**Slim robot vacuum for homes: product brief**

**Who and why**
- Owners of flats and small houses with hard floors and short carpet, who want daily cleaning under beds and sofas without doing it themselves.
- Many current robots are too tall for that furniture.

**Product**
- A round, self-driving floor vacuum that sweeps, sucks and returns to a dock.

**Size and performance**
- Height at most 80 mm; body at most 355 mm across, soft brushes excluded.
- Mass at most 3 kg, empty.
- Travels at 0.3 m/s.
- Cleans for 1.4 hours on one charge, drawing about 31 W.
- Suction of 1,500 Pa at the fan.
- Sweeps a strip at least 120 mm wide and reaches dirt 30 mm beyond its body.
- Holds 0.2 kg or 0.3 litre of dirt.

**In the home**
- Crosses 10 mm door thresholds at running speed.
- Reacts to an obstacle at no more than 5 N.
- Stops at stairs when driving forward.
- Emptying the dirt and cleaning the brush need no tools; changing the battery needs only a screwdriver.
- Indoor use, with dust, hair and grit.

**Must work with**
- Our existing dock: 19 V, 0.6 A, infrared beacon. Its two sprung contacts are 74 mm apart, 40 mm behind the robot's front, and work 8 to 12 mm above the floor. The robot's right contact is plus.
- Full charge within 8 hours.

**Standards**
- IEC 60335-2-2 for the appliance, IEC 62133 for the battery.

**Business**
- 100,000 a year.
- A lower-middle price; cost matters in every choice.
- We are a floor-care maker with assembly lines and a wide supplier base: plastics, rubber, sheet metal, castings, machined parts, springs, textiles, motors, batteries and electronics.

## Design

## What the brief fixes

Three cases size the robot.

- **Energy.** 31 W for 1.4 h is 43 Wh.
- **Threshold.** A loaded robot at the mass limit weighs 3.2 kg, so each drive wheel may carry 15.7 N. A 65 mm wheel on a 10 mm edge has a lever of √(32.5² − 22.5²) = 23.5 mm, which asks for 0.37 N m per wheel.
- **Height.** Battery, dirt bin and fan can't be stacked under 80 mm. They must share the floor plan.

## Sharing 70 mm of height

I set the body at 320 mm across and 70 mm high. The drive wheels stand on the diameter, 230 mm apart, so the robot turns on the spot. The battery and caster lie in front, the roller just behind the axle and the bin at the rear, so the battery balances the dirt.

| Question | Chosen | Alternative | Why it loses |
|---|---|---|---|
| Finding the way | Gyro, bumper, infrared sensors | Laser turret | About 20 mm on a 70 mm body breaks the 80 mm limit |
| Cells | Four 18650, 14.4 V, 3.2 Ah: 46 Wh | Three cells | 35 Wh lasts 1.1 h |
| Pack shape | Two by two, 37 mm square | Four in a row | 74 mm of depth runs into the fan's motor |
| Fan | In the body | In the bin | Fan and motor are 28 mm high; the tub is 31 mm deep inside |
| Wheels | Sprung arms | Fixed | With the caster 10 mm up and the tail down, fixed wheels hang 4 mm off the floor |
| Roller | Floating deck | Fixed | Pile taller than the guard's 4 mm gap would take load off the tyres |

The main board lies over the battery, and the fan's exhaust crosses over the right end of the roller's deck.

## Keeping the tyres on the floor

Each wheel, motor and gear train forms one arm that swings 23° about a pin 62 mm ahead of the axle, which drops the tyre 25 mm. The extension spring is stretched 30.6 mm at about 0.29 N/mm, so it pulls 9 N on a 37.5 mm lever: 9 × 37.5 / 62 = 5.4 N at the tyre, plus the arm's own weight. In level driving the robot's weight exceeds that, so the arm rests on its upper stop and the ride height stays fixed.

The 6,000 rpm motor drives through 68.2:1. That gives 88 rpm, or 0.30 m/s. The drive is rated at 0.16 N m with a 0.5 N m peak. Its current limit of 0.6 A, against 0.25 A at rated load, holds it to about 0.16 × 0.6 / 0.25 = 0.38 N m, barely above the 0.37 N m needed. That is too close for an estimate, so the limit must rise to 0.7 A, which gives 0.45 N m. The steel axle runs in two bronze bushes. A small tail roller 1.5 mm off the floor catches the robot if it rears on a hard start. Two skids, moulded on the chassis beside the caster, stand 3 mm off the floor. In front they slope up to the pan at 25°, to lift the caster onto thresholds; behind, their flat feet end 9 mm past the point where it touches the floor.

## Lifting dirt and moving air

The roller is 39 mm over its bristles, which dip 0.5 mm into the floor, and its rubber blades are 138 mm long. An 8 W motor drives it 6:1 by belt and gear at 1,300 rpm; the drive is rated at 0.035 N m on the roller, against an estimated need of 0.03. Its deck pivots 45 mm ahead and lifts 5 mm. A soft lip on its spout wipes an arc on the bin, so the joint stays closed at every lift.

The side brush turns at 183 rpm through 27.3:1 and shares three gear designs with the wheels. Its spindle is 132 mm from the centre and the bristles reach 68 mm, so they pass 40 mm beyond the body. A ridge in its soft hub snaps 0.3 mm behind the corners of the spindle's hexagon, so the brush comes off by hand; a screw would need a tool. Two slides in the spindle's mould form the notch for the ridge.

Air goes through the bin, a mesh, foam and a pleated filter, over the deck to the fan, and out through foam to six floor vents.

## Feeling walls and stairs

The front half of the wall is a bumper with 3 mm of travel. Two levers turn that into 1.8 mm at a microswitch leaf; pressed directly at its middle, the leaf would be overrun. Ribs stop the bumper, so a hard knock doesn't reach the switches. Four sensors look down near the front rim. The foremost are 138 mm ahead of the drive wheels, 0.46 s at full speed.

## Making 100,000 a year

At this volume moulds pay for themselves, so screw bosses, snaps, ducts and bearing seats go into the mouldings. That asks for draft, even walls of about 2 mm, and 3.2° or more where mould halves shut on each other.

| Pieces | Material | Process |
|---|---|---|
| Chassis, upper shell, bumper, strip, brush deck, guard, roller gearbox | PC-ABS | Injection moulding |
| Top panel, rims, bin, lid, filter frame, ducts, wheel hubs, roller core | ABS | Injection moulding |
| Wheel arms and housings | PA6-GF30 | Injection moulding |
| Window, button | PC | Injection moulding |
| Gears, pulleys | Acetal and PA6 | Injection moulding |
| Bumper levers, latch, caster fork, tail roller | Acetal | Injection moulding |
| Tyres, throat lip; brush hub | TPE; TPU | Moulding, tyres over their hubs |
| Motor pinions | Brass C360 | Turning and hobbing |
| Axles, caster stem | Steel C10C, zinc | Cold heading |
| Springs | Spring steel | Coiling |
| Charging pads | Brass C260, nickel | Stamping |
| Seals, mesh, blades, flap | Foam, felt, fabric, rubber | Die cutting |
| Circuit boards | FR4 | Etching and reflow |

Motors, fan, battery, bearings, bushes, belt, switches, optical sensors, pleated filter and screws are bought.

## Leads and plugs

Leads run outside the dirty air. The wheel leads have 90 mm loops; the arm's swing uses 13 mm. On the main board, two sockets take the same plug only where the pin-out is the same. A rocker switch cuts the pack from every drive.

## Building and opening it

1. Fit pads, sensors, power switch, caster and tail roller to the chassis.
2. Drop in the side brush drive, wheel arms, housings and springs, then the deck.
3. Add fan, ducts, bumper, switches, levers and main board.
4. Fit battery and bin, screw the upper shell on from below, and snap on the front rim.
5. Fit roller, guard and side brush.

The bin slides out behind after a press on its latch. The roller guard unclips by hand, and the side brush pulls off its spindle. Two screws free the battery hatch.

## Verdict against the brief

- **Height, width:** met, 70 and 320 mm.
- **Mass:** met on an estimate of 2.5 kg.
- **Speed:** met, 0.30 m/s at rated motor speed.
- **Run time:** not shown. On paper it is 46 / 31 = 1.48 h with new cells, only 6% over the 1.4 h, so the real draw must be measured. An aged pack will fall short; 3.5 Ah cells would give 50 / 31 = 1.6 h.
- **Suction:** met at the fan by its rating of 1,500 Pa; what reaches the floor is to be tested.
- **Sweeping:** width met, 138 mm. Reach met at the front right, 40 mm beyond the body, but missed along a wall, where the bristles pass the body's full width by only 4 mm. Reaching 30 mm there takes a 94 mm brush radius, which would strike the tyre. Is 4 mm along a wall enough for you?
- **Dirt:** met for volume, 120 cm² × 31 mm = 0.37 litre gross, but 0.3 litre stands 25 mm deep, above most of the inlet and its flap, so filling it is to be tested; if the dirt blocks them, they must sit higher in a taller tub, for which the 80 mm limit leaves 10 mm. With 0.2 kg aboard the caster keeps only about 0.7 N, an estimate.
- **Thresholds:** to be tested. A 10 mm square edge just reaches the floor pan, which is also 10 mm up. It would meet a bare 22 mm caster 1 mm below its axle, where a static push must be 11 times the caster's load. With an estimated 2.3 N on it, that is 25 N, more than the tyres can grip, and a blow so close to the axle's height would lose most of the run-up's energy. The skids lift the front until only 3 mm of the edge stands before the caster. By then the tail roller is down, with an estimated 7 N on the front and 12 N on the tyres. The skids' slope asks for about 0.9 × 7 = 6.3 N at a friction coefficient of 0.3, and the caster's last 3 mm for 7 × √(11² − 8²) / 8 = 6.6 N, so the tyres need a coefficient of 0.55. Their own climb then needs one near 1, or a tread block that catches the edge, so a square edge may still stop the robot there; a bevelled sill asks less. For a square edge the tyres need a grippier compound or treads deeper than their 1.5 mm. The skids' slope and the tyres' climb are to be tested, and the skids may drag on carpet.
- **Contact force:** to be tested. At full travel the return springs ask for 2.8 N at the bumper with six working coils each, 4.2 N with four; the switch leaves and friction come on top. The spring's drawing must therefore call for six.
- **Stairs:** to be tested. The caster touches the floor only 16 mm behind the foremost sensors, 0.05 s at full speed, so it may drop over the edge before the wheels stop. The skids then hold the front up on the edge, 3 mm lower, until their flat feet end 25 mm behind those sensors, 0.08 s at full speed; whether the wheels stop within that is to be tested. Nothing looks down behind, so reversing is blind, and the controller backs up only over floor that the robot has just crossed.
- **Service:** met for the bin, the main roller and the battery. For the side brush it isn't shown yet: the pull that frees it is to be tested.
- **Dock:** pads met, 74 mm apart, 40 mm behind the front and 9.6 mm high, with plus on the right; homing to be tested. The skids lie between the pads, 50 mm across their outer sides; that the dock's base clears them is to be checked against its drawing.
- **Charging:** met, 3.2 / 0.6 = 5.3 h plus the final taper.
- **Standards:** to be tested. The power switch sits underneath, out of reach in a hurry, so the controller stops every drive at a press on the top button.
- **Dust, hair and grit:** to be tested. The roller has hair guards and a sealed drive bearing, and the side brush a felt seal. The bearing at the roller's other end is an open 623, and should be a sealed 623-2RS of the same size. The wheel axles' bushes have no seal, and need one if grit wears them.
- **Cost:** not costed, so the lower-middle price stays open until parts, moulds and assembly are priced.

Two more weak spots remain. Coiling sets the wheel spring's initial tension only roughly, and it may add up to 2.6 N, so the spring must be ordered by its load at the fitted length of 79 mm. The clips of the battery and switch headers have 2 mm of room under the board, to be checked against the header's drawing.

Don't release the robot before the skids, the limit on reversing, the stop on the button and the snap-on brush hub are tested.

design.py (build123d, millimetres) builds the pieces and their assembly, and ends with product, the parts list, where each made piece names the folder of its shop programs. Its other words: bodies: what moves as one, the first standing still; joins: how the copies of a body hold; joints: a tree, each at 0 in the pose drawn; after: joints that move first; stops: copies that meet at the end of a range; couples: gears, screws, belts and cables; followers: pushed along until they touch; rolls: how it runs on the floor; springs: their two ends; cables: drawn only; order: each copy with the way it comes from, and how far; show: about six seconds of the product at work; along: threaded on before the wire is fixed; bends: pressed aside as the other moves; limbs: a latch, tab or flap that bends as part of its piece; yearly: how many are made in a year; spec: the ratings, loads, sizes and flows of such a product; drives: what moves each axis; tools: tool points with their payload. Part 1 of 4:

FILE: design.py
"""Slim round robot vacuum. The front is -y, the robot's left is +x."""
import functools
import math

from build123d import *


# ---------------------------------------------------------------- skin
R = 160
HEIGHT = 70
Z_PAN, Z_CHAMFER, Z_BAND, Z_SEAM, Z_RIM = 10, 12.5, 22, 31, 64
R_PAN, R_CHAMFER, R_BAND = 135, 151.5, 158.5
R_PANEL, R_RIM_IN = 141, 144.3
SEAM = 0.3
BUMPER_END, REAR_START, BUMP = 14, 17.5, 3
WINDOW_HALF, WINDOW_TOP = 90.5, 57.5
CHIN_HALF, R_CHIN = 80, 147.5
BUTTON_Y, BUTTON_D, BUTTON_TRAVEL, BUTTON_PLAY = -111, 14, 0.3, 0.25
SCALLOP_Y, SCALLOP_TOP = (-50, -26), 48
WALL_EYE_Y, WALL_EYE_Z = -15, 47

# ---------------------------------------------------------------- moulding
WALL, STOUT, FLOOR, RIB = 2, 2.6, 3, 1.8
DRAFT, DEEP_DRAFT, BORE_DRAFT, GRIP = 1, 0.7, 0.55, 2.8      # GRIP: the undrafted length of a press seat
PILOT, CLEAR, BOSS = 2.4, 3.2, 6          # for 2.9 thread-forming screws
SMALL_PILOT, SMALL_CLEAR = 1.8, 2.4       # for 2.2 thread-forming screws
SWITCH_PILOT = 1.6                        # for 2 mm ones
TIGHT = 0.08
LEAD_IN = 0.3
COVE, SMALL_COVE, RIB_COVE = 1.2, 0.8, 0.5       # inside radii: half of a stout wall, half of a thin one, and the root of a rib
SHUT_OFF = 3.2                            # degrees at which the halves of a mould shut on each other
GATE_ROOM = 0.6                           # over the vestige of a gate
Z_FLOOR, Z_MID = Z_PAN + FLOOR, Z_PAN + FLOOR / 2
Z_LOW, Z_UP = Z_SEAM - SEAM / 2, Z_SEAM + SEAM / 2
Z_EDGE = Z_BAND - SEAM                    # front edge of the chassis; the bumper slides on it
Z_ROOF, Z_DECK, Z_PANEL = 65, 66, 68      # undersides of the upper shell, of its reliefs over the wheels, and of the panel
R_DECK, R_FLANGE, R_INNER_WALL, Z_INNER_WALL = 139, 152, 146.6, 60
TOWERS, Z_TOWER = [(54, -94), (120, 62), (89, 101)], 50
PANEL_PEGS, PEG_SLOT = [(0, -70), (-60, 30), (60, 30)], (3.6, 1.2)       # the first sets the panel by the button; the far ones lie in slots that point at it: width, and length between centres
R_END_LIP, R_MOUTH = 157.2, 159.5         # feet of the leaning edges at the ends of the upper shell's wall and at the bin's mouth
R_BACKING, Z_SKIRT_GAP, Z_SHELL_SKIRT = 156, 57.8, 40      # inside of the frame behind the window; undersides of the skirt behind it and at the flanks
BUMP_STOPS, R_BUMP_STOP, Z_BUMP_STOP = (17, 51, 85), 149, 26                       # ribs that the bumper meets, above and below
RIM_HOOK, RIM_HOOK_Y, RIM_GAP, R_CATCH, Z_CATCH = 8, 5.5, 18, 156.25, 52.9      # three hooks hold the front rim; it comes off first to open the robot

# ---------------------------------------------------------------- gears: module, pinion, wheel
STAGES = [(0.5, 12, 34), (0.5, 15, 43), (0.6, 14, 47), (0.8, 14, 35)]   # wheels 68.2:1; the first three drive the side brush, 27.3:1
ROLLER_STAGE, BELT_TEETH, BELT_PITCH = (0.8, 14, 28), (12, 36), 2       # GT2 belt, 100 long; 6:1 in all
SHIFT, BACKLASH = 0.3, 0.05
PIN, PIN_BORE, PIN_SLOT = 2, 2.1, (2.04, 0.3)       # slot: width, and length between centres
GEAR_Z, GEAR_LENGTH, GEAR_FACE, PINION_Z = 2.8, 8.4, 3.5, 2.6
CASE_WALL, CASE_SPLIT, CASE_DEPTH = 1.6, 5.5, 14
BUSH_LENGTH, BUSH_Z, COVER_BUSH_Z = 4, -1.3, 10.7


def centres(stage):
    return stage[0] * (stage[1] + stage[2]) / 2


def case_radius(stage):
    return round(stage[0] * (stage[2] / 2 + 1 - SHIFT) + 2.55, 1)


def polar(at, length, angle):
    return at[0] + length * math.cos(math.radians(angle)), at[1] + length * math.sin(math.radians(angle))


def bearing_to(a, b):
    return math.degrees(math.atan2(b[1] - a[1], b[0] - a[0]))


def apex(a, from_a, b, from_b):
    """The point at these distances from a and b, left of the line from a to b."""
    base = math.dist(a, b)
    return polar(a, from_a, bearing_to(a, b) + math.degrees(math.acos((from_a ** 2 + base ** 2 - from_b ** 2) / (2 * from_a * base))))


def swung(point, pivot, angle):
    return polar(pivot, math.dist(point, pivot), bearing_to(pivot, point) + angle)


# ---------------------------------------------------------------- wheel modules, as (y, z)
TRACK, TYRE_D, TYRE_WIDTH, RIM_D, TREADS = 230, 65, 18, 54, 20
ARM_X = TRACK / 2 + TYRE_WIDTH / 2 + 1
AXLE, ARM_PIVOT, WHEEL_MOTOR = (0, TYRE_D / 2), (-62, 22), (-45.5, 41)
ARM_DROP = 23                             # degrees: 25 mm at the tyre
THIRD = polar(AXLE, centres(STAGES[3]), 168)
SECOND = polar(THIRD, centres(STAGES[2]), 215)
FIRST = apex(SECOND, centres(STAGES[1]), WHEEL_MOTOR, centres(STAGES[0]))
ARM_SCREWS = [(-32, 51), (-17, 17.5), (18.6, 32.5)]
MOTOR_D, MOTOR_HOLES, MOTOR_PILOT, MOTOR_CASE = 24.4, 17, 6.4, 13.6      # 370 and 300 size cans
WHEEL_MOTOR_TURN = bearing_to(WHEEL_MOTOR, FIRST) + 90
SCREW_CASE = 4.4
ARM_OUTLINE = [(*WHEEL_MOTOR, MOTOR_CASE), (*FIRST, case_radius(STAGES[0])), (*SECOND, case_radius(STAGES[1])), (*ARM_SCREWS[1], SCREW_CASE),
               (*AXLE, case_radius(STAGES[3])), (*ARM_SCREWS[2], SCREW_CASE), (*AXLE, case_radius(STAGES[3])), (*THIRD, case_radius(STAGES[2])), (*ARM_SCREWS[0], SCREW_CASE)]
ARM_HOOK, SPRING_POST, SPRING_X = (-47, 59.5), 30, 129
STOP_PEG, STOP_PEG_D, TAIL_TOP = (-44, 24.5), 5, 36
SLEEVE_X, PIVOT_PIN_X, PIVOT_PIN = 106.6, 103.4, (3, 30)
AXLE_D, AXLE_HEX, AXLE_Z, AXLE_COLLAR = 6, 5, (-13, -3, 14.3), (7.5, 0.8)
WELL = (103.8, 141.5, -67, 36)            # inside of the wheel housing: x, x, y, y
WELL_CORNER = (135.5, -56.5)
Z_SEAT, Z_STEP, Z_SHELF, Z_HOOD, HOOD_FRONT, HOOD_SIDE = 22, 38, 54, 65.5, -25, 125.5
HOUSING_EARS = [(111, -72.5), (110, 41.5), (135, 41.5)]
DROP_SWITCH = (94, -26.8)                 # as (x, y): behind the motor, which presses its leaf flat at full drop

# ---------------------------------------------------------------- brush deck, as (y, z)
ROLLER, ROLLER_D, CORE_D, ROLLER_X = (16, 19), 39, 16, (-80, 68)          # bristles and blades are bent 0.5 by the floor
CHAMBER_R, DECK_WALL, DECK_X = 21, 1.8, (-98.6, 70.5)
Z_GUARD, Z_SKIRT, Z_LEDGE = 4, 6, 12
DECK_PIVOT, DECK_ARMS, DECK_ARM, DECK_LIFT, Z_ARM, DECK_TAIL = (-29, 20), (-72, 55), 2.4, 6.4, 17, -41   # 6.4 degrees: 5 mm at the roller
DECK_OPENING = (-100, 88.5, -15, 47.3)
THROAT, SPOUT_WALL = (-45, 35, 23.5, 33), 3
R_INLET, INLET_ROOF, Z_INLET_TOP = 79.4, 41.5, 51                         # the bin's inlet is an arc about the deck's pivot, tall enough for the spout at every lift
GUARD_LATCHES, Z_LEDGE_TOP, LIP_Y = (-60, 45), 20, 33
IDLER = polar(ROLLER, centres(ROLLER_STAGE), 111)
ROLLER_MOTOR = polar(IDLER, 24.8, 160)
ROLLER_SCREWS = [(28, 32.5), (-4.5, 23), polar(ROLLER_MOTOR, 11, 145)]
ROLLER_MOTOR_D, ROLLER_MOTOR_HOLES, ROLLER_MOTOR_PILOT, ROLLER_MOTOR_TURN = 27.7, 16, 10, 55   # 385 size can
ROLLER_OUTLINE = [(*ROLLER, case_radius(ROLLER_STAGE)), (*ROLLER_SCREWS[0], SCREW_CASE), (*IDLER, 15), (*ROLLER_MOTOR, 13.2),
                  (*ROLLER_SCREWS[2], SCREW_CASE), (*ROLLER_MOTOR, 13.2), (*ROLLER_SCREWS[1], SCREW_CASE)]
ROLLER_EARS = [(-10, 15.2), (28, 44)]     # the gearbox is screwed to the deck
ROLLER_DEPTH, ROLLER_GEAR_Z, ROLLER_GEAR_FACE, BELT_Z, BELT_WIDTH = 16, 3.2, 4, 8, 4
DRIVE_BEARING, DRIVE_BOSS = (12, 18, 4), 21.2                             # 6701-2RS
SQUARE, TUFTS, TUFT_PITCH, ROLLER_POSE = 6, 16, 8.6, 30
TUFT_HOLE, TUFT_BOSS, R_TUFT_BOSS = (2.5, 5), 5.4, 13                     # each tuft is stapled in a blind hole, two diameters deep
CAP_X, BEARING_X, STUB = -81.5, -86.5, (3, 14, -7)                        # stub axle: diameter, length, start
DECK_SCREWS = [(DECK_ARMS[0] - 4.8, DECK_PIVOT[0] - 5.4), (DECK_ARMS[1] + 4.8, DECK_PIVOT[0] - 5.4)]
Z_DECK_WASHER = 22.8

# ---------------------------------------------------------------- side brush
SPINDLE, BRUSH_REACH, BRUSH_POSE = (-96, -91), 68, 188
SLEEVE = ((6, 10.6), (33, 6.5))           # middle line of an arm, as (radius, z)
TUFT_LINE = [(33, 6.5), (43, 4), (53, 2.6), (61, 3.3), (BRUSH_REACH, 5.2)]
SIDE_SECOND = polar(SPINDLE, centres(STAGES[2]), 50)
SIDE_FIRST = polar(SIDE_SECOND, centres(STAGES[1]), 40)
SIDE_MOTOR = polar(SIDE_FIRST, centres(STAGES[0]), 30)
SIDE_MOTOR_TURN = 120
SIDE_EARS, Z_SIDE, SPINDLE_D, SPINDLE_HEX = [(-69.5, -93.5), (-78, -49.5), (-45.5, -56)], 32, 8, 6
DISH = (32, 14, 14)                       # outer radius, inner radius, top

# ---------------------------------------------------------------- caster, battery, pads, sensors, bumper
CASTER_Y, TRAIL, CASTER_D, CASTER_WIDTH, CASTER_WELL, Z_WELL, Z_STEM = -128, 6, 22, 14, 19.3, 31, 42
Z_CROWN, STEM_D = 23.6, 4
TAIL, TAIL_D, TAIL_WIDTH = (120, 7), 11, 16                               # as (y, z): the tail roller stands 1.5 off the floor, and takes a hard start with a full bin
SKID_X, SKID = (22.2, 24.8), [(-145, Z_PAN + 0.2), (-129.5, 3), (-113, 3), (-106.5, Z_PAN + 0.2)]      # beside the caster, as (y, z)
BATTERY_Y, BATTERY, POCKET, Z_POCKET = -85.8, (70.5, 37), (72, 39), 49.8
HATCH_X, Z_HATCH_EAR = 43.5, 14.5
PLUG_BAY, Z_PLUG_BAY, LEAD_HOLE = (-27, 27, -68, -48), 36, (20, -56.5, 12, 11)      # behind the pack, under the same hatch; the hole in its roof passes a plug
PACK_PLUG, PACK_PLUG_AT = (25, 12.7, 7), (0, -57.5)
PAD_AT, PAD, PAD_T, PAD_LEG, PAD_FOLD = (37, -120), (20, 14), 0.4, 5, 3.5
CLIFFS, R_CLIFF, Z_CLIFF, EYE = (17, 56), 144.5, 14.6, (12, 6, 9)
TAB_AT, TAB, Z_TAB, SWAY = (68, -120), 15.5, 24.2, 1                      # SWAY: how far a knock on its flank moves the bumper aside and back
STRIP_SCREWS, R_STRIP_SCREW = (55, 87), 154.3
LEVER_AT, Z_LEVER, LEVER_HIGH, LEVER_BAR = (50, -119), 30, 6, 3.4
LEVER_SPRING_X, BUMP_SWITCH, LEVER_NIB, LEVER_SWING = 61, (78, -113), (28.5, 2.85), 3.6
COIL_D, COIL_WIRE, COILS, COIL_FITTED, COIL_FREE = 5.5, 0.5, 6, 13.2, 20
PULL_D, PULL_WIRE, PULL_COILS, PULL_FREE = 6, 0.7, 55, 48.5                # close wound; it grips on a threshold, yet the robot's weight keeps the arm on its stop
SWITCH_HOLES, SWITCH_INSET, SWITCH_THICK = 6.5, 5, 5.8                     # subminiature microswitch, 12.8 x 6.5 x 5.8
ROCKER_AT, Z_ROCKER = (104, 81), 15.5

# ---------------------------------------------------------------- air path and bin
FAN_AT, Z_FAN, FAN_HIGH, FAN_INLET, FAN_EARS = (-14, -31), 39.8, 11.6, 28, [(-37, -59), (19.5, -27)]
FAN_TURN, FAN_WALL, NOZZLE = 135, 1.4, (34, 19.2, 30.9)                   # the way it blows; its nozzle's end and inner sides, from its axis
Z_DUCT, DUCT_WALL, OUTLET, DUCT_EARS = 52.7, 1.6, (-44, 16, 54.3, 61.8), [(-54, -45), (30, -37)]
Z_EXHAUST, EXHAUST_X, EXHAUST_EARS = 48.5, (-99.5, -78.5), [(-64, -40), (-101, 92)]      # the exhaust crosses over the deck
CHIMNEY, Z_CHIMNEY, SILENCER = (-106, -78.6, 51.2, 88), 46, 8             # and falls through foam to the vents
VENTS, VENT_X, VENT_PITCH, VENT_Y = 6, -103.3, 4.4, (54, 85)
BIN_Y, BIN_REAR, BIN_HALF, R_BIN, BIN_WALL, BIN_PULL = 50, 148, 70, 149, 2.4, 115
Z_BIN, Z_TUB, Z_BIN_TOP, OVERTRAVEL = Z_FLOOR + 0.1, 46.4, 63.6, 1        # the bin goes in past its latch, and the gaskets push it back
BAY, R_BAY_FLOOR, RAIL_END, FASCIA_HALF, HOLD_DOWN_X = 75.4, 134, 103, 75, 60
GASKET, THIN_GASKET, GASKET_BORDER, OUTLET_GASKET, SQUEEZED = 3, 2, 3, 5, 0.7      # foam is squeezed 30%
MOUTH_Y, R_SPOUT = BIN_Y - OUTLET_GASKET + 1, R_INLET - 2               # the outlet gasket is squeezed 1, and 2 at the end of the overtravel
FILTER, FILTER_Y, Z_FRAME, FRAME_T = (110, 46), 99, 45, 1.6
Z_PLATE = Z_TUB + SQUEEZED * THIN_GASKET                                  # the filter frame lies between tub and lid, with a seal on each face
Z_LID = Z_PLATE + FRAME_T + SQUEEZED * THIN_GASKET
HINGE, KNUCKLE, HINGE_Y = (-72.7, (Z_TUB + Z_LID) / 2), (4.8, 5.9), (57, 124)      # as (x, z); diameter and length; outer ends
LID_OPEN, CATCH_Y, Z_LID_CATCH, CATCH_SWING = 186, 91, 42.4, 5
FRAME_CLIPS, Z_CLIP = [(1, 66), (1, 116), (-1, 91)], 60                   # side and y
LATCH_HALF, LATCH_Y, LATCH_Z, LATCH_TRAVEL, LATCH_WINDOW = 13, (BIN_REAR + 0.15, 154, 156.9), 38, 2.8, (10.4, 43.2, 59)
BARB_LENGTH, BIN_SWITCH = 4.4, (70.25, 64)

# ---------------------------------------------------------------- boards
BOARD_Y, BOARD, Z_BOARD, BOARD_T, BOARD_SCREWS = -97, (128, 62), 53, 1.6, [(40, -121), (46, -75)]
CLIP_HOLE, CLIP_ROOM = 2.41, (4, 2)       # for the clips of the Micro-Fit headers: their holes, and the diameter and depth that are free under the board
Z_BUTTON_BOARD, BUTTON_BOARD, BUTTON_SCREW_X, THIN_BOARD = 59.4, (-30, 19, -6, 9), 14, 1.2
Z_EYE_BOARD, EYE_BOARD, EYE_BOARD_SCREW = 42, (139, 154, 30), (69, -133)
R_OPTICS, HOOD_ANGLE, PAIR_ANGLE, OPTICS_PITCH = 146.8, 18.1, 4.7, 2.9    # degrees: each hood covers two pairs of an emitter and a receiver
HOOD_HIGH, R_HOOD_SCREW, R_HOOD_PEG = 7.8, 150.2, 144.6


# ================================================================ sketches and features
def rect(x0, x1, y0, y1, r=0):
    with BuildSketch() as sketch:
        with Locations(((x0 + x1) / 2, (y0 + y1) / 2)):
            RectangleRounded(abs(x1 - x0), abs(y1 - y0), r) if r else Rectangle(abs(x1 - x0), abs(y1 - y0))
    return sketch.sketch


def around(at, width, depth, r=0):
    return rect(at[0] - width / 2, at[0] + width / 2, at[1] - depth / 2, at[1] + depth / 2, r)


def disc(d, *places):
    with BuildSketch() as sketch:
        with Locations(*(places or [(0, 0)])):
            Circle(d / 2)
    return sketch.sketch


def poly(*corners, r=0):
    with BuildSketch() as sketch:
        with BuildLine():
            Polyline(*corners, close=True)
        make_face()
        if r:
            fillet(sketch.vertices(), r)
    return sketch.sketch


def hexagon(flats):
    return poly(*[polar((0, 0), flats / math.sqrt(3), 60 * k) for k in range(6)])


def hull(circles, inset=0):
    """The outline that wraps circles (x, y, radius), listed anticlockwise."""
    pairs = list(zip(circles, circles[1:] + circles[:1]))
    normals = [bearing_to(a, b) - math.degrees(math.acos((a[2] - b[2]) / math.dist(a[:2], b[:2]))) for a, b in pairs]
    with BuildSketch() as sketch:
        with BuildLine():
            for k, (a, b) in enumerate(pairs):
                turn = (normals[k] - normals[k - 1]) % 360
                ThreePointArc(*[polar(a, a[2] - inset, normals[k - 1] + turn * f) for f in (0, 0.5, 1)])
                Line(polar(a, a[2] - inset, normals[k]), polar(b, b[2] - inset, normals[k]))
        make_face()
    return sketch.sketch


def slot(a, b, width):
    return hull([(*a, width / 2), (*b, width / 2)])


def drafted(sketch, z0, z1, draft=DRAFT, on=Plane.XY):
    """Solids that have the sketch's size at z0 and narrow by the draft toward z1."""
    rise, solids = Vector(0, 0, abs(z1 - z0)), []
    for face in sketch.faces():
        face = face if face.normal_at().Z > 0 else -face
        solid = Solid.extrude_taper(face, rise, draft) if draft else Solid.extrude(face, rise)
        if (solid.center().Z > 0) != (z1 > z0):
            solid = solid.mirror(Plane.XY)
        solids.append(solid.moved(on.location * Pos(0, 0, z0)))
    return solids


def slot_toward(at, pilot, width, length):
    """A slot about at that points at the pilot, and so takes up the scatter of their distance."""
    return slot(*[polar(at, way * length / 2, bearing_to(at, pilot)) for way in (1, -1)], width)


def level(shape, z):
    """The edges that lie at this height."""
    return shape.edges().filter_by(lambda edge: all(abs(point.Z - z) < 0.001 for point in edge.positions([0, 0.3, 0.6, 1])))


def rounded(sketch, z0, z1, radius, draft=DRAFT):
    """Drafted solids whose edges at z1 are rounded."""
    return [solid.fillet(radius, level(solid, z1)) for solid in drafted(sketch, z0, z1, draft)]


def rooted(sketch, z0, z1, radius, draft=DRAFT):
    """Drafted solids that stand on a floor at z0 with a fillet all round their foot."""
    solids, into = [], z0 - math.copysign(0.3, z1 - z0)
    for face, solid in zip(sketch.faces(), drafted(sketch, z0, z1, draft)):
        box = face.bounding_box()
        floor = drafted(rect(box.min.X - 9, box.max.X + 9, box.min.Y - 9, box.max.Y + 9), z0, into, 0)[0]
        joined = solid.fuse(floor)
        foot = [edge for edge in level(joined, z0) if face.distance_to((edge @ 0.5) - Vector(0, 0, z0)) < 1]
        solids += joined.fillet(radius, foot).cut(floor).solids()
    return solids


def lean(rise):
    """How far a shut-off leans over this height."""
    return rise * math.tan(math.radians(SHUT_OFF))


def pad(sketch, z0, z1, draft=DRAFT, on=Plane.XY):
    add(drafted(sketch, z0, z1, draft, on))


def pocket(sketch, z0, z1, draft=DRAFT, on=Plane.XY):
    add(drafted(sketch, z0, z1, draft, on), mode=Mode.SUBTRACT)


def cut(solids):
    add(solids, mode=Mode.SUBTRACT)


def pilots(d, places, mouth, floor):
    """Cored holes for thread-forming screws."""
    return drafted(disc(d, *places), mouth, floor, BORE_DRAFT)


def press_seat(d, at, mouth, floor):
    """A seat with a long lead-in."""
    way = math.copysign(1, floor - mouth)
    return [turned([(0, mouth), (d / 2 + 0.25, mouth), (d / 2, floor - way * GRIP), (d / 2, floor), (0, floor)], at)]


def lead_in(d, places, mouth, way):
    pocket(disc(d + 2 * LEAD_IN, *places), mouth, mouth + way * (LEAD_IN + 0.05), 45)


def common(solids, other):
    return [s for solid in solids for s in solid.intersect(other).solids()]


def less(solids, others):
    return [s for solid in solids for s in solid.cut(*others).solids()]


def turned(profile, at=(0, 0), seam=90):
    """A profile in (radius, z), turned about the upright through at."""
    sketch = profile if isinstance(profile, Sketch) else poly(*profile)
    return Solid.revolve(Plane.XZ * sketch.face(), 360, Axis.Z).moved(Pos(*at) * Rot(0, 0, seam))


def pairs(places):
    return [(side * x, y) for x, y in places for side in (1, -1)]


def both(solids):
    return solids + [solid.mirror(Plane.YZ) for solid in solids]


def on_rim(radius, angle):
    """Angles on the rim count from the front toward +x."""
    return polar((0, 0), radius, angle - 90)


SIDE = Plane.YZ                                                    # sketches in (y, z), depths along +x
FACE = Plane((0, 0, 0), x_dir=(1, 0, 0), z_dir=(0, -1, 0))         # sketches in (x, z), depths toward the front


def ahead(y, z0, z1):
    return drafted(rect(-2 * R, 2 * R, -2 * R, y), z0, z1, DEEP_DRAFT)[0]


def behind(y, z0, z1):
    return drafted(rect(-2 * R, 2 * R, y, 2 * R), z0, z1, DEEP_DRAFT)[0]


def teeth(module, count, shift):
    """Involute spur teeth, 20 degrees, the first on +x."""
    pressure, pitch = math.radians(20), module * count / 2
    base, tip, root = pitch * math.cos(pressure), pitch + module * (1 + shift), pitch - module * (1.25 - shift)
    involute = lambda a: math.tan(a) - a
    thick = module * (math.pi / 2 + 2 * shift * math.tan(pressure)) - BACKLASH
    half = lambda r: math.degrees(thick / (2 * pitch) + involute(pressure) - involute(math.acos(min(base / r, 1))))
    start, step = (base if base > root + 0.1 else root), 360 / count
    flank = (start, (start + tip) / 2, tip)
    at = lambda r, side, tooth=0: polar((0, 0), r, tooth * step + side * half(r))
    with BuildLine() as tooth:
        for side in (-1, 1):
            ThreePointArc(*[at(r, side) for r in flank])
            if start > root:
                Line(at(root, side), at(start, side))
        Line(at(tip, -1), at(tip, 1))
        Line(at(root, 1), at(root, -1, 1))
    return Sketch([Face(Wire([edge.rotate(Axis.Z, k * step) for k in range(count) for edge in tooth.edges()]))])


def wheel_teeth(stage):
    return teeth(stage[0], stage[2], -SHIFT)


def pinion_teeth(stage):
    return teeth(stage[0], stage[1], SHIFT)


def pulley_radius(count):
    return count * BELT_PITCH / (2 * math.pi) - 0.254


def pulley_teeth(count):
    """GT2 pulley: round grooves 0.75 deep."""
    with BuildSketch() as sketch:
        Circle(pulley_radius(count))
        with PolarLocations(pulley_radius(count) - 0.15, count):
            Circle(0.6, mode=Mode.SUBTRACT)
    return sketch.sketch


# ================================================================ chassis
SKIN = [(R_CHAMFER, Z_CHAMFER), (R_BAND, Z_BAND), (R, Z_LOW)]
SKIN_MIDDLE = [(0, Z_MID), (R_PAN, Z_MID), (150.6, 13.8), (157.4, 22.4), (158.9, Z_LOW)]
TALL_POSTS = ([(at, Z_BOARD) for at in pairs(BOARD_SCREWS)] + [(at, Z_FAN) for at in FAN_EARS] + [(at, Z_DUCT) for at in DUCT_EARS] + [(at, Z_EXHAUST) for at in EXHAUST_EARS]
              + [(at, Z_LEVER + LEVER_HIGH + 0.3) for at in pairs([LEVER_AT])])
PILOT_DEPTH, CORE_GAP, BULKHEAD_Y = 9.5, 11.5, CHIMNEY[2] - 2.7
Z_SIDE_POST = Z_SIDE - CASE_SPLIT - WALL
CLIFF_PLACES = [Pos(*on_rim(R_CLIFF, side * a)) * Rot(0, 0, side * a) for a in CLIFFS for side in (1, -1)]
BUMP_SWITCH_HOLES = [(BUMP_SWITCH[0] + s * SWITCH_HOLES / 2, BUMP_SWITCH[1] + SWITCH_INSET) for s in (1, -1)]          # the screw's, the peg's
BIN_SWITCH_HOLES = [(BIN_SWITCH[0] + SWITCH_INSET, BIN_SWITCH[1] + s * SWITCH_HOLES / 2) for s in (1, -1)]
DROP_SWITCH_HOLES = [(DROP_SWITCH[0] - s * SWITCH_HOLES / 2, DROP_SWITCH[1] + SWITCH_INSET) for s in (1, -1)]
SWITCH_SCREWS, SWITCH_PEGS = [pairs([bump, drop]) + [bay] for bump, drop, bay in zip(BUMP_SWITCH_HOLES, DROP_SWITCH_HOLES, BIN_SWITCH_HOLES)]
SPRING_SEAT_Y = LEVER_AT[1] + LEVER_BAR / 2 + COIL_FITTED


def well_outline(grow=0, r=0):
    x0, x1, y0, y1 = WELL
    return poly((x0 - grow, y0 - grow), (WELL_CORNER[0] + 0.6 * grow, y0 - grow), (x1 + grow, WELL_CORNER[1] - 0.3 * grow), (x1 + grow, y1 + grow), (x0 - grow, y1 + grow), r=r)


def hatch_ears(width):
    return slot((-HATCH_X, BATTERY_Y), (HATCH_X, BATTERY_Y), width)


def saddles():
    """The two blocks, as (x, x), that carry the ends of an arm's pivot pin."""
    return (WELL[0] - 1, SLEEVE_X - 0.4), (ARM_X + CASE_SPLIT + 0.4, ARM_X + CASE_SPLIT + 4.2)


def pin_groove():
    return drafted(disc(PIVOT_PIN[0], ARM_PIVOT), PIVOT_PIN_X - 0.1, PIVOT_PIN_X + PIVOT_PIN[1] + 0.1, 0, SIDE)


def bay_opening():
    return drafted(rect(-BAY - 0.3, BAY + 0.3, 100, R + 5) - disc(2 * R_BAY_FLOOR), Z_SEAM + 4, Z_PAN - 1, DEEP_DRAFT)


def front_half():
    """Where the chassis ends lower, under the bumper."""
    return ahead(REAR_START, Z_SEAM + 3, Z_CLIFF)


def lead_hole():
    """The way from the plug's bay to the main board."""
    return drafted(around(LEAD_HOLE[:2], *LEAD_HOLE[2:], 1.5), Z_PLUG_BAY + WALL + 0.1, Z_PLUG_BAY - SMALL_COVE)


TAIL_LUG = (TAIL_WIDTH / 2 + 0.5, TAIL_WIDTH / 2 + 3.2, PIVOT_PIN[1] / 2 - 0.2)       # inner face, step and outer face


def tail_cradles():
    """The tail roller's pin lies in cradles that are open above, and bears on saddles that are open below."""
    (y, z), r, top = TAIL, PIVOT_PIN[0] / 2 - 0.03, Z_FLOOR + 2
    return drafted(hull([(y, z, r), (y, top, r + lean(top - z))]), -TAIL_LUG[1], TAIL_LUG[1], 0, SIDE)


def tail_saddles():
    y, z = TAIL
    return both(drafted(slot(TAIL, (y, 0), PIVOT_PIN[0] - 0.06), TAIL_LUG[1] - 0.1, TAIL_LUG[2] + 0.5, 0, SIDE))


def plug_bay(grow=0):
    x0, x1, y0, y1 = PLUG_BAY
    return rect(x0 - grow, x1 + grow, y0 - 2, y1 + grow, 2 + grow)


def housed(sketch, top, draft):
    """The outside of a hollow that opens below, rounded at its foot and at its roof."""
    return [solid.fillet(FLOOR, level(solid, top)) for solid in rooted(sketch, Z_FLOOR, top, COVE, draft)]


def make_chassis():
    inside = turned([*SKIN_MIDDLE, (157.2, Z_LOW), (156.7, HEIGHT), (0, HEIGHT)])
    low_inside = turned([*SKIN_MIDDLE[:3], (156.5, 21.3), (155.9, HEIGHT), (0, HEIGHT)])
    dish_r, dish_in, dish_top = DISH
    with BuildPart() as chassis:
        # pan, chamfer and rear band; the chin; the dish over the side brush
        add(turned([(0, Z_PAN), (R_PAN, Z_PAN), *SKIN, (0, Z_LOW)]))
        add(common(drafted(rect(-CHIN_HALF - 3, CHIN_HALF + 3, -R, -90), Z_CHAMFER + 0.5, Z_PAN, 45), turned([(120, Z_PAN), (R_CHIN, Z_PAN), (151.2, 12.6), (120, 12.6)])))
        with BuildSketch(mode=Mode.PRIVATE) as section:
            add(poly((0, Z_FLOOR), (R_PAN, Z_FLOOR), (149.8, 15.2), (155.9, 23.1), (157, Z_LOW), (157, 33), (0, 33)))
            fillet(section.vertices().group_by(Axis.Y)[1], FLOOR)
        room = turned(section.sketch)
        chin_room = common(drafted(rect(-CHIN_HALF - 2, CHIN_HALF + 2, -R, -90), 16, Z_FLOOR, 45), turned([(120, Z_FLOOR), (146.5, Z_FLOOR), (149.7, 15.3), (120, 15.3)]))
        cut(less([room, *chin_room], [turned([(0, Z_MID), (dish_r + 5.5, Z_MID), (dish_in + 0.5, dish_top + FLOOR), (0, dish_top + FLOOR)], SPINDLE)]))
        cut(common([turned([(157.2, 18), (165, 18), (165, 33), (150, 33), (150, Z_EDGE), (157.2, Z_EDGE)])], front_half()))
        # main walls, with a fillet at every root: the bin bay's sides, inner wall and bulkhead of each rear quarter, the bulkhead beside the roller's gearbox, the exhaust's chimney
        (left, right, front, rear), r = CHIMNEY, R_INNER_WALL
        quarter = drafted(rect(BAY + 1.6, R, front - 2, R), Z_MID, Z_INNER_WALL + 1, DEEP_DRAFT)[0]
        walls = common([turned([(r, Z_MID), (r + 3.2, Z_MID), (r + 2.6, Z_INNER_WALL - 1), (r + 0.6, Z_INNER_WALL - 1)], seam=270)], quarter)
        walls += drafted(rect(BAY + 1.6, R, BULKHEAD_Y, front), Z_MID, Z_CHIMNEY, DEEP_DRAFT) + drafted(rect(BAY, BAY + 3.2, BULKHEAD_Y, R), Z_MID, Z_INNER_WALL, DEEP_DRAFT)
        add(both(common(walls, inside)) + drafted(rect(93, 93 + STOUT, -3, BIN_Y), Z_MID, 45, DEEP_DRAFT)
            + drafted(rect(left - STOUT, right + 1, front - 1, rear + STOUT), Z_MID + 0.5, Z_CHIMNEY, DEEP_DRAFT))
        fillet(chassis.edges(Select.NEW).filter_by(lambda edge: min((edge @ 0).Z, (edge @ 1).Z) < Z_LOW - 1), COVE)
        flare = (Z_CHIMNEY - Z_MID) * math.tan(math.radians(DEEP_DRAFT))
        cut(rounded(rect(left - flare, right + flare, front - flare, rear + flare, 2), Z_CHIMNEY, Z_FLOOR, SMALL_COVE, DEEP_DRAFT))
        cut(drafted(around((BAY + 1.4, BIN_SWITCH[1]), 6, 17), Z_INNER_WALL + 1, Z_LEVER - 0.3, DEEP_DRAFT))      # for the bin's switch, in the left wall only
        # wheel wells: curb, pivot saddles, drop stop, screw lugs
        well = drafted(well_outline(), Z_SEAT, Z_PAN - 1)
        curb = less(common(rooted(well_outline(WALL + 0.2), Z_FLOOR, Z_SEAT, SMALL_COVE), low_inside), rounded(well_outline(), Z_SEAT, Z_FLOOR, SMALL_COVE))
        curb += [s for x0, x1 in saddles() for s in drafted(rect(x0 - 0.1, x1 + 0.1, WELL[2] - 1, ARM_PIVOT[0] + 3.5), Z_FLOOR, Z_SEAT, DEEP_DRAFT)]
        stop_y, stop_z = swung(STOP_PEG, ARM_PIVOT, -ARM_DROP)
        curb += drafted(around((ARM_X - 3.5, stop_y), 4, 3), Z_MID, stop_z - STOP_PEG_D / 2)
        curb += less([s for x, y in HOUSING_EARS for s in drafted(slot((x, y), (x, y - math.copysign(5, y)), BOSS + 0.8), Z_FLOOR - 0.2, Z_SEAT)], drafted(well_outline(1), Z_PAN, Z_SEAT + 1, 0))
        add(both(curb))
        opening = poly((WELL[0] - 5, -WELL[3]), (ARM_X - 0.7, -WELL[3]), (ARM_X - 0.7, -56), (R, -56), (R, 40), (WELL[0] - 5, 40))
        cut(both(common(well, drafted(opening, Z_SEAT + 1, Z_PAN - 2)[0]) + pin_groove()
                 + drafted(rect(WELL[0] - 4, WELL[0] + 1, -55, HOOD_FRONT), Z_SEAT + 1, 19)))
        # brush deck: curb that it rests on, trunnion saddles, tail stops
        x0, x1, y0, y1 = DECK_OPENING
        pad(rect(x0 + 6, x1, y0 - 2.4, y0 - 0.4), Z_MID, Z_ARM)
        tail_z = swung((DECK_TAIL, Z_ARM), DECK_PIVOT, DECK_LIFT)[1]
        for arm, (x, y), out in zip(DECK_ARMS, DECK_SCREWS, (-1, 1)):
            add(drafted(rect(arm + out * 1.6, arm + out * 5.6, y, DECK_PIVOT[0] + 4.8), Z_MID, Z_DECK_WASHER, DEEP_DRAFT)
                + drafted(rect(arm + out * 5, arm + out * 7.6, y, DECK_PIVOT[0] + 4.8), Z_MID, Z_DECK_WASHER, DEEP_DRAFT)
                + drafted(disc(BOSS + 0.4, (x, y)), Z_MID, Z_DECK_WASHER) + drafted(around((arm, DECK_TAIL), 5, 2.4), Z_MID, tail_z))
            seat = slot(DECK_PIVOT, (DECK_PIVOT[0], 30), 5.2)
            cut(drafted(seat, arm, arm + out * 5.9, 0, SIDE) + drafted(rect(arm + out * 3.2, arm + out * 5.6, DECK_PIVOT[0] - 2.4, DECK_PIVOT[0] + 2.4), 19, Z_FLOOR))
        # battery pocket, its plug's bay and the pads for its hatch; caster well
        battery = (0, BATTERY_Y)
        add(housed(around(battery, POCKET[0] + 2 * STOUT, POCKET[1] + 2 * STOUT, 4), Z_POCKET + STOUT, DEEP_DRAFT)
            + drafted(hatch_ears(14.4), Z_MID, Z_HATCH_EAR + WALL) + drafted(disc(BOSS + 0.4, *pairs([(HATCH_X, BATTERY_Y)])), Z_HATCH_EAR + 1, Z_HATCH_EAR + 10.5)
            + housed(disc(2 * (CASTER_WELL + STOUT), (0, CASTER_Y)), Z_WELL + STOUT, DRAFT) + drafted(disc(STEM_D + 4.4, (0, CASTER_Y)), Z_WELL + 1, Z_STEM))
        pad(around((0, BATTERY_Y - POCKET[1] / 2 - 3.4), 19, 3.6), Z_MID, Z_WELL + 2, DEEP_DRAFT)
        add(rounded(plug_bay(WALL + 0.2), Z_MID, Z_PLUG_BAY + WALL, WALL))
        fillet(chassis.edges(Select.NEW), SMALL_COVE)
        # relief in the pocket's roof under the clips of the main board's headers; the last clip stands beside the pocket
        pocket(slot(HEADER_CLIPS[0], HEADER_CLIPS[-2], CLIP_ROOM[0]), Z_BOARD, Z_BOARD - CLIP_ROOM[1])
        # ribs that stop the bumper's strip, and one that stops the frame of its window
        r = R_BAND - WALL
        pushed_in = turned([(0, Z_MID), (r + 0.15, Z_MID), (r, Z_BAND), (r - 0.07, Z_BUMP_STOP), (0, Z_BUMP_STOP)], (0, BUMP))
        ribs = [s for x in BUMP_STOPS[:2] for s in drafted(rect(x - 1.2, x + 1.2, -R, -math.sqrt(R_BUMP_STOP ** 2 - x ** 2)), Z_MID, Z_BUMP_STOP + 1)]
        add(both(common(common(ribs, pushed_in), low_inside)))
        nose = R_BACKING - BUMP + (Z_UP - Z_FLOOR) * math.tan(math.radians(DEEP_DRAFT))
        add(common(drafted(rect(-1.5, 1.5, -nose, CASTER_Y - CASTER_WELL + 1), Z_FLOOR, Z_WELL + WALL, DEEP_DRAFT), low_inside))
        # bin bay: stops, and guide rails with a lead-in
        stop, rail = BIN_Y - OVERTRAVEL + 0.4, BIN_HALF - 0.25
        bay = drafted(poly((BIN_HALF - 12, y1 + 0.1), (BAY + 1.5, y1 + 0.1), (BAY + 1.5, stop + 1), (BIN_HALF - 2, stop + 1), (BIN_HALF - 2, stop), (BIN_HALF - 12, stop)), Z_MID, 34, DEEP_DRAFT)
        bay += drafted(poly((rail, BIN_Y), (rail + 2.2, BIN_Y), (rail + 2.2, RAIL_END - 3), (BAY + 1, RAIL_END + 2.5), (BAY + 1, RAIL_END + 6), (rail, RAIL_END - 2)), Z_MID, Z_FLOOR + 3)
        add(both(bay))
        # webs that centre the upper shell
        webs = [s.moved(Rot(0, 0, a)) for a in (26, 35, 44, 53) for s in drafted(rect(R_INNER_WALL + 1.4, R, -1.2, 1.2), Z_MID, Z_INNER_WALL - 2, DEEP_DRAFT)]
        webs += [s.moved(Rot(0, 0, 10)) for s in drafted(rect(148.6, R, -1, 1), Z_MID, Z_SEAM + 3, DEEP_DRAFT)]
        add(both(common(webs, inside)))
        # lugs for the tail roller, each behind a skid that rides over thresholds
        y, z = TAIL
        lugs = common(drafted(hull([(y, z, 3.3), (y, Z_MID, 4)]), TAIL_LUG[0] - 1, TAIL_LUG[2] + 1, 0, SIDE), drafted(rect(TAIL_LUG[0], TAIL_LUG[2], y - 9, y + 9), Z_MID, 0)[0])
        lugs += common(drafted(poly((y - 30, Z_PAN + 0.2), (y - 1, z - 3), (y - 1, Z_PAN + 0.2)), TAIL_LUG[0], TAIL_LUG[2] + 1, 0, SIDE), rooted(rect(TAIL_LUG[1] + 0.6, TAIL_LUG[2] - 0.4, y - 35, y), Z_PAN, 0, SMALL_COVE)[0])
        add(both(lugs))
        cut(drafted(around((0, y), 2 * TAIL_LUG[0] + 0.2, TAIL_D + 1.4), Z_FLOOR + 0.1, Z_PAN - 0.1, 0) + tail_cradles() + tail_saddles())
        # skids that lift the caster onto a threshold, and hold the front up at a stair's edge
        add(both(common(drafted(poly(*SKID), SKID_X[0] - 1, SKID_X[1] + 1, 0, SIDE), rooted(rect(*SKID_X, -150, -100), Z_PAN, 0, SMALL_COVE)[0])))
        # ribs that tie the floor
        ribs = [((x, BATTERY_Y + POCKET[1] / 2 + 1.3), (x, y0 - 1.4)) for x in (-34, FAN_AT[0], 6)] + [((-34, -50), (84, -50)), ((-34, DUCT_EARS[1][1]), (44, DUCT_EARS[1][1]))]
        ribs += [((DUCT_EARS[1][0], -50), (DUCT_EARS[1][0], y0 - 1.4))]
        ribs += [((x, -100), (x, -50)) for x in (66, 84)] + [((66, y), (108, y)) for y in (-82, -100)] + [((POCKET[0] / 2 + 1.3, -68), (WELL[0] - 1, -68))]
        add([s for a, b in ribs for s in drafted(rect(a[0] - RIB / 2, b[0] + RIB / 2, a[1] - RIB / 2, b[1] + RIB / 2), Z_MID, 21, DEEP_DRAFT)])
        # towers for the upper shell, posts for boards, fan, duct, levers, tabs and the side gearbox
        add(drafted(disc(11.4, *pairs(TOWERS)), Z_MID, Z_TOWER + 1.5, DEEP_DRAFT)
            + [s for at, top in TALL_POSTS[:-2] for s in drafted(disc(BOSS + 1.6, at), Z_MID, top)]
            + drafted(disc(8.6, *pairs([LEVER_AT])), Z_MID, Z_LEVER) + drafted(disc(BOSS + 0.1, *pairs([LEVER_AT])), Z_LEVER, TALL_POSTS[-1][1], 0.6)
            + drafted(disc(8.4, *pairs([TAB_AT])), Z_MID, Z_BAND - 0.1) + drafted(disc(BOSS, *pairs([TAB_AT])), Z_BAND - 0.1, Z_TAB + 0.3, 0)
            + drafted(disc(BOSS + 0.6, *SIDE_EARS), Z_FLOOR - 0.2, Z_SIDE_POST))
        add([s for at in pairs([TAB_AT]) for s in rooted(around(at, TAB - 1.5, 2.4), Z_FLOOR, Z_BAND - 0.1, SMALL_COVE)])
        # switch pegs, spring seats, cliff sensor sockets, hollow for the power switch
        feet = [disc(4.6, *SWITCH_SCREWS), disc(3.6, *SWITCH_PEGS)]
        add([s for foot in feet for s in drafted(foot, Z_FLOOR - 0.2, Z_LEVER, DEEP_DRAFT)] + drafted(disc(PIN - 0.05, *SWITCH_PEGS), Z_LEVER, Z_LEVER + 3, 0))
        cut(pilots(SWITCH_PILOT, SWITCH_SCREWS, Z_LEVER, Z_LEVER - 5.5))
        x, y = LEVER_SPRING_X, SPRING_SEAT_Y
        cup = poly((x - 4.7, y - 4), (x - 2.8, y - 4), (x - 2.8, y - 0.2), (x + 2.8, y - 0.2), (x + 2.8, y - 4), (x + 4.7, y - 4), (x + 4.7, y + 1.8), (x - 4.7, y + 1.8))
        add(both(drafted(cup, Z_MID, Z_LEVER + LEVER_HIGH, 0.6) + drafted(rect(x - 0.9, x + 0.9, y - 4, y + 1), Z_MID, Z_LEVER + 0.2, 0.6)))
        add([s.moved(place) for place in CLIFF_PLACES for s in drafted(around((0, 0), EYE[0] + 3, EYE[1] + 3, 1), Z_CHAMFER + 0.2 if place in CLIFF_PLACES[2:] else Z_MID, Z_CLIFF + 3)])
        pad(around(ROCKER_AT, 29, 23, 3), Z_FLOOR - 0.2, Z_ROCKER + 1.6)
        # everything that is open from below
        cut([turned([(0, Z_PAN - 1), (dish_r + 4.5, Z_PAN - 1), (dish_in, dish_top), (0, dish_top)], SPINDLE)]
            + rounded(around(battery, *POCKET, 2), Z_PAN, Z_POCKET, COVE, DEEP_DRAFT) + drafted(hatch_ears(10.4), Z_PAN, Z_HATCH_EAR) + rounded(plug_bay(), Z_PAN, Z_PLUG_BAY, SMALL_COVE)
            + rounded(disc(2 * CASTER_WELL, (0, CASTER_Y)), Z_PAN, Z_WELL, COVE) + drafted(disc(7.4, *pairs(TOWERS)), Z_PAN - 1, Z_TOWER - WALL, DEEP_DRAFT)
            + [s for at, top in TALL_POSTS for s in drafted(disc(4.2, at), Z_PAN, top - CORE_GAP)] + drafted(around(ROCKER_AT, 25, 19, 1), Z_PAN - 1, Z_ROCKER))
        cut(drafted(disc(2 * CASTER_WELL + 3, (0, CASTER_Y)), Z_PAN - 0.2, Z_MID + 0.4, 45))
        # openings
        cut(drafted(rect(x0, x1, y0, y1, 2), Z_ARM + 1, Z_PAN - 1) + bay_opening()
            + drafted(disc(23, SPINDLE), dish_top + 3, dish_top - 1, 0) + drafted(around(ROCKER_AT, 19.1, 12.8), Z_ROCKER + 2, Z_ROCKER - 1, 0)
            + lead_hole())
        cut([s for k in range(VENTS) for s in drafted(slot((VENT_X + k * VENT_PITCH, VENT_Y[0] + 1.5), (VENT_X + k * VENT_PITCH, VENT_Y[1] - 1.5), 2.6), 16, Z_PAN - 1)]
            + both([s for side in (1, -1) for s in drafted(around((PAD_AT[0], PAD_AT[1] + side * (PAD[1] - PAD_T) / 2), PAD_LEG + 0.1, 1.4), Z_FLOOR + 0.1, Z_PAN - 1, 0)])
            + [s.moved(place) for place in CLIFF_PLACES for s in drafted(around((0, 0), EYE[0] + 0.2, EYE[1] + 0.2), Z_CLIFF + 4, Z_CLIFF, 0) + drafted(around((0, 0), EYE[0] - 1.4, EYE[1] - 1.4), Z_CLIFF, Z_PAN - 1)])
        # screw holes and the caster's bore
        cut(pilots(PILOT, pairs(HOUSING_EARS + [TAB_AT]) + DECK_SCREWS + SIDE_EARS, Z_SIDE_POST + 0.1, Z_FLOOR + 0.4)
            + [s for at, top in TALL_POSTS for s in pilots(PILOT, [at], top, top - PILOT_DEPTH)]
            + pilots(PILOT, pairs([(HATCH_X, BATTERY_Y)]), Z_HATCH_EAR, Z_HATCH_EAR + 9)
            + drafted(disc(CLEAR, *pairs(TOWERS)), Z_TOWER, Z_TOWER - 3, 0) + drafted(disc(BOSS + 0.7, *pairs(TOWERS)), Z_TOWER + 1.6, Z_TOWER, 8)
            + drafted(disc(STEM_D + 0.2, (0, CASTER_Y)), Z_WELL - 1, Z_STEM + 1, 0))
    return chassis.part


def make_hatch():
    ears, (x0, x1, y0, y1) = pairs([(HATCH_X, BATTERY_Y)]), PLUG_BAY
    with BuildPart() as hatch:
        pad(around((0, BATTERY_Y), POCKET[0] - 0.5, POCKET[1] - 0.5, 2), Z_PAN, Z_PAN + WALL)
        pad(hatch_ears(9.8), Z_PAN, Z_PAN + WALL)
        pad(rect(x0 + 0.25, x1 - 0.25, y0 - 2, y1 - GATE_ROOM, 2), Z_PAN, Z_PAN + WALL)
        pad(disc(9.6, *ears), Z_PAN + 1, Z_HATCH_EAR)
        pocket(disc(6.2, *ears), Z_PAN, Z_HATCH_EAR - WALL)
        pocket(disc(CLEAR, *ears), Z_PAN, Z_HATCH_EAR, 0)
    return hatch.part


PAD_STRAIGHT = FLOOR + PAD_FOLD           # height of the legs before they are folded


def make_charging_pad(folded=True):
    """Brass strip; its legs pass through the floor, are folded over it, and take the lead."""
    y, z, top = (PAD[1] - PAD_T) / 2, -PAD_T / 2, FLOOR + PAD_T / 2
    tip = [(y, top), (y + PAD_FOLD, top)] if folded else [(y, PAD_STRAIGHT)]
    with BuildPart() as contact:
        with BuildSketch(Plane.YZ):
            with BuildLine():
                FilletPolyline(*[(-a, b) for a, b in tip[::-1]], (-y, z), (y, z), *tip, radius=1.5 * PAD_T)
            trace(line_width=PAD_T)
        extrude(amount=PAD_LEG / 2, both=True)
        pad(around((0, 0), PAD[0], PAD[1] - 6 * PAD_T, 1), -PAD_T, 0, 0)
    return contact.part


# ================================================================ upper shell, panel, rims, button
BUTTON_SCREWS = pairs([(BUTTON_SCREW_X, BUTTON_Y)])


def bumper_room():
    return common([turned([(R_FLANGE, 20), (170, 20), (170, HEIGHT), (R_FLANGE, HEIGHT)])], ahead(REAR_START, HEIGHT + 1, 19))


def backing_at(z):
    return R_BACKING + (z - Z_UP) * math.tan(math.radians(DEEP_DRAFT)), z


def bay_mouth():
    return drafted(rect(-BAY - 0.6, BAY + 0.6, 120, R + 5), Z_SEAM - 1, Z_RIM, DEEP_DRAFT)


def leaning(foot):
    """All that lies inside a cone which rises from this radius at the shell's lower edge, at the angle of a shut-off."""
    at = lambda z: (foot - lean(z - Z_UP), z)
    return turned([(0, Z_BAND), at(Z_BAND), at(Z_RIM), (0, Z_RIM)], seam=270)

def make_upper_shell():
    with BuildPart() as shell:
        add(turned([(0, Z_ROOF), (R_DECK - 3, Z_ROOF), (R_DECK - 2, Z_RIM), (155, Z_RIM), (R - 3, 61.7), (R - STOUT, Z_UP), (R, Z_UP), (R - 0.35, Z_RIM), (157.6, Z_RIM),
                    (156.4, Z_DECK), (R_DECK + 0.1, Z_DECK), (R_DECK, Z_PANEL), (0, Z_PANEL)]))
        # skirt behind the bumper, cut back for the sensors and the wheel arms
        skirt = turned([(R_FLANGE - 2.8, Z_RIM + 1), (R_FLANGE - 0.1, Z_RIM + 1), (R_FLANGE - 0.45, Z_SHELL_SKIRT), (R_FLANGE - 2.45, Z_SHELL_SKIRT)])
        gaps = [s for gap in (rect(-100, 100, -R, -100), rect(100, R, -68, -42), rect(-R, -100, -68, -4)) for s in drafted(gap, Z_SHELL_SKIRT - 1, Z_SKIRT_GAP, DEEP_DRAFT)]
        add(less(common([skirt], ahead(BUMPER_END, Z_RIM + 2, Z_SHELL_SKIRT - 1)), gaps))
        # a lip inside each end of the wall leans its edge for the mould
        add(less(common(drafted(rect(-R, R, BUMPER_END, REAR_START + WALL), Z_ROOF, Z_UP, DEEP_DRAFT), turned([(R_FLANGE + 1, Z_UP), (R - 1, Z_UP), (R - 1, Z_RIM - 1), (156, Z_ROOF), (R_FLANGE + 1, Z_ROOF)])), [leaning(R_END_LIP)]))
        cut(bumper_room())
        # ribs that stop the bumper's top as its slots stop its foot, so that a knock doesn't bend the tabs
        pushed_in = turned([(0, Z_UP), backing_at(Z_UP), backing_at(HEIGHT), (0, HEIGHT)], (0, BUMP))
        ribs = [s for x in BUMP_STOPS for s in drafted(rect(x - RIB / 2, x + RIB / 2, -R, -100), Z_RIM, Z_SKIRT_GAP)]
        add(both(less(common(ribs, pushed_in), drafted(disc(2 * R_FLANGE - 2), Z_UP, HEIGHT, 0))))
        cut(both(drafted(rect(WELL[0] - 3.5, HOOD_SIDE + 1.5, HOOD_FRONT - 1.5, WELL[3] + 3.5, 2), Z_ROOF, Z_DECK, 30)))
        # bin bay, ribs that hold the bin level, and the slot for its latch
        cut(bay_mouth() + less(drafted(rect(-BAY - 1.1, BAY + 1.1, 120, R + 5), Z_RIM, Z_SEAM - 1, BORE_DRAFT), [leaning(R_MOUTH)]))
        rib = poly((BIN_Y + 2, Z_ROOF + 0.5), (BIN_Y + 2, Z_BIN_TOP + 0.1), (118, Z_BIN_TOP + 0.1), (126, Z_RIM + 0.3), (126, Z_ROOF + 0.5))
        add(both(drafted(rib, HOLD_DOWN_X - 1, HOLD_DOWN_X + 1, 0, SIDE)))
        pocket(rect(-9, 9, LATCH_Y[1] - BARB_LENGTH - OVERTRAVEL - 0.4, LATCH_Y[1]), Z_RIM - 1, Z_PANEL, 0)
        pocket(rect(-RIM_HOOK, RIM_HOOK, -R, 1.4 - R_FLANGE), WINDOW_TOP, Z_PANEL, DEEP_DRAFT)   # room for the rim's front hook
        # ribs and bosses
        add(both(drafted(rect(BAY + 0.6, BAY + 0.6 + WALL, BIN_Y, 130), Z_DECK, Z_INNER_WALL + 0.2)) + drafted(rect(93, 93 + WALL, HOOD_FRONT, BIN_Y - 8), Z_DECK, Z_INNER_WALL))
        add(drafted(disc(BOSS + 0.6, *pairs(TOWERS)), Z_DECK + 0.1, Z_TOWER) + drafted(disc(4.8, *BUTTON_SCREWS), Z_DECK + 0.1, Z_BUTTON_BOARD + THIN_BOARD))
        cut(pilots(PILOT, pairs(TOWERS), Z_TOWER, Z_ROOF + 0.5) + pilots(SMALL_PILOT, BUTTON_SCREWS, Z_BUTTON_BOARD, Z_DECK + 0.6)
            + drafted(disc(BUTTON_D + 3.5, (0, BUTTON_Y)) + disc(CLEAR + 0.1, PANEL_PEGS[0]) + [slot_toward(at, PANEL_PEGS[0], *PEG_SLOT) for at in PANEL_PEGS[1:]], Z_ROOF - 0.1, HEIGHT, 0))
    return shell.part


def make_panel():
    with BuildPart() as panel:
        add(turned([(0, Z_PANEL), (R_DECK + 0.25, Z_PANEL), (R_DECK + 0.35, Z_DECK + 0.2), (R_PANEL, Z_DECK + 0.2), (R_PANEL - 0.1, HEIGHT), (0, HEIGHT)]))
        fillet(panel.edges().filter_by(GeomType.CIRCLE).group_by(Axis.Z)[-1], 1.2)
        pad(disc(3, *PANEL_PEGS), Z_PANEL, Z_DECK)
        cut(turned([(0, Z_PANEL), (12, Z_PANEL), (4, Z_PANEL + GATE_ROOM), (0, Z_PANEL + GATE_ROOM)]))     # blended relief over the shell's gate
        pocket(disc(BUTTON_D + 0.3, (0, BUTTON_Y)), Z_DECK, HEIGHT, 0)
    return panel.part


def rim_section():
    edge, lip, corner, knee = R - 0.3, Z_DECK + 0.3, (R_RIM_IN + 1.3, Z_PANEL + 0.2), (156.4, 66.4)
    with BuildSketch() as section:
        with BuildLine():
            skirt = Line((edge, Z_RIM), (edge, Z_RIM + 1))
            shoulder = TangentArc(skirt @ 1, (156.8, 68.2), tangent=(0, 1))
            crown = TangentArc(shoulder @ 1, (R_RIM_IN + 1.2, HEIGHT), tangent=shoulder % 1)
            nose = TangentArc(crown @ 1, (R_RIM_IN + 0.05, HEIGHT - 1.1), tangent=crown % 1)
            Polyline(nose @ 1, (R_RIM_IN, lip), (R_RIM_IN + 1.2, lip), corner)
            ThreePointArc(corner, (151.5, 67.7), knee)
            Polyline(knee, (157.8, Z_RIM + 0.4), (157.8, Z_RIM), (edge, Z_RIM))
        make_face()
        for at, radius in ((corner, SMALL_COVE), (knee, 3)):
            fillet(section.vertices().sort_by_distance((*at, 0))[0], radius)
    return section.sketch


def hook_places(width):
    """Strips that run outward at the front and at both flanks."""
    return [rect(-width / 2, width / 2, -R - 5, -R_PANEL), *[around((side * R, RIM_HOOK_Y), 30, width) for side in (1, -1)]]


def make_front_rim():
    r, z = R_CATCH, Z_CATCH
    hook = [(r - 1.7, 67.4), (r - 1.5, z - 2.8), (r - 0.55, z - 2.8), (r + 0.6, z - 0.8), (r + 0.6, z - 0.65), (r - 0.25, z + 0.2), (r - 0.25, Z_RIM), (r + 0.5, Z_RIM), (r + 0.5, 66.8)]
    with BuildPart() as rim:
        add(turned(rim_section()))
        add(turned([(156.55, Z_RIM - 2.8), (157.7, Z_RIM - 2.8), (157.75, Z_RIM), (158.2, Z_RIM), (158.2, Z_RIM + 1), (156.45, Z_DECK + 0.9)]))   # tongue
        add(ahead(BUMPER_END, Z_RIM - 4, HEIGHT + 1), mode=Mode.INTERSECT)
        # hooks, ramped both ways
        cut([s for place in hook_places(RIM_GAP) for s in drafted(place, Z_RIM, Z_CATCH, 0)])
        add(common([s for place in hook_places(RIM_HOOK) for s in drafted(place, 45, HEIGHT, 0)], turned(hook)))
    return rim.part


def make_rear_rim():
    with BuildPart() as rim:
        add(turned(rim_section(), seam=270))
        add(behind(REAR_START, Z_RIM - 4, HEIGHT + 1), mode=Mode.INTERSECT)
    return rim.part


Z_BUTTON_FLANGE, BUTTON_FLAT = 66.4, 7.8


def make_button():
    """Its stem lies on the switch; its flange keeps it under the panel, with play, so that it can't hold the switch down."""
    with BuildPart() as button:
        r, low, high = BUTTON_D / 2, Z_BUTTON_FLANGE, Z_PANEL - BUTTON_PLAY
        add(turned([(0, 64.9), (1.6, 64.9), (1.7, Z_PANEL), (r - 1.4, Z_PANEL), (r - 1.3, low), (r + 1.5, low), (r + 1.5, high), (r, high), (r - 0.05, HEIGHT), (0, HEIGHT)]))
        fillet(button.edges().filter_by(GeomType.CIRCLE).group_by(Axis.Z)[-1], 0.4)
        pocket(rect(-r, r, BUTTON_FLAT, BUTTON_D), high, low, 0)    # flat for the gate
    return button.part


# ================================================================ bumper
BUMPER_INSIDE = [(R - STOUT, Z_UP), (R - STOUT + 0.4, Z_RIM)]
R_PANE, APERTURES, APERTURE = R - 1.8, (-64, -36, 0, 36, 64), (24, 40, 53)     # the frame behind the window
STRIP_SCREW_PLACES = pairs([on_rim(R_STRIP_SCREW, a) for a in STRIP_SCREWS])


def window_outline(inset=0, bottom=Z_SEAM - 2):
    half, top = WINDOW_HALF - inset, WINDOW_TOP - inset
    with BuildSketch() as outline:
        add(rect(-half, half, bottom, top))
        fillet(outline.vertices().group_by(Axis.Y)[-1], max(2 - inset, 0.5))
    return outline.sketch


def rim_lugs(reach):
    lug = slot((0, -R_STRIP_SCREW), (0, -R - 5), reach)
    return [lug.moved(Rot(0, 0, side * a)) for a in STRIP_SCREWS for side in (1, -1)]


def wall_eye():
    return drafted(around((WALL_EYE_Y, WALL_EYE_Z), EYE[0] + 0.06, EYE[1] + 0.06), 5 - R, -R - 5, 0, SIDE)


def apertures():
    width, low, high = APERTURE
    return [s for x in APERTURES for s in drafted(rect(x - width / 2, x + width / 2, low, high, 2), R + 5, 125, DEEP_DRAFT, FACE)]
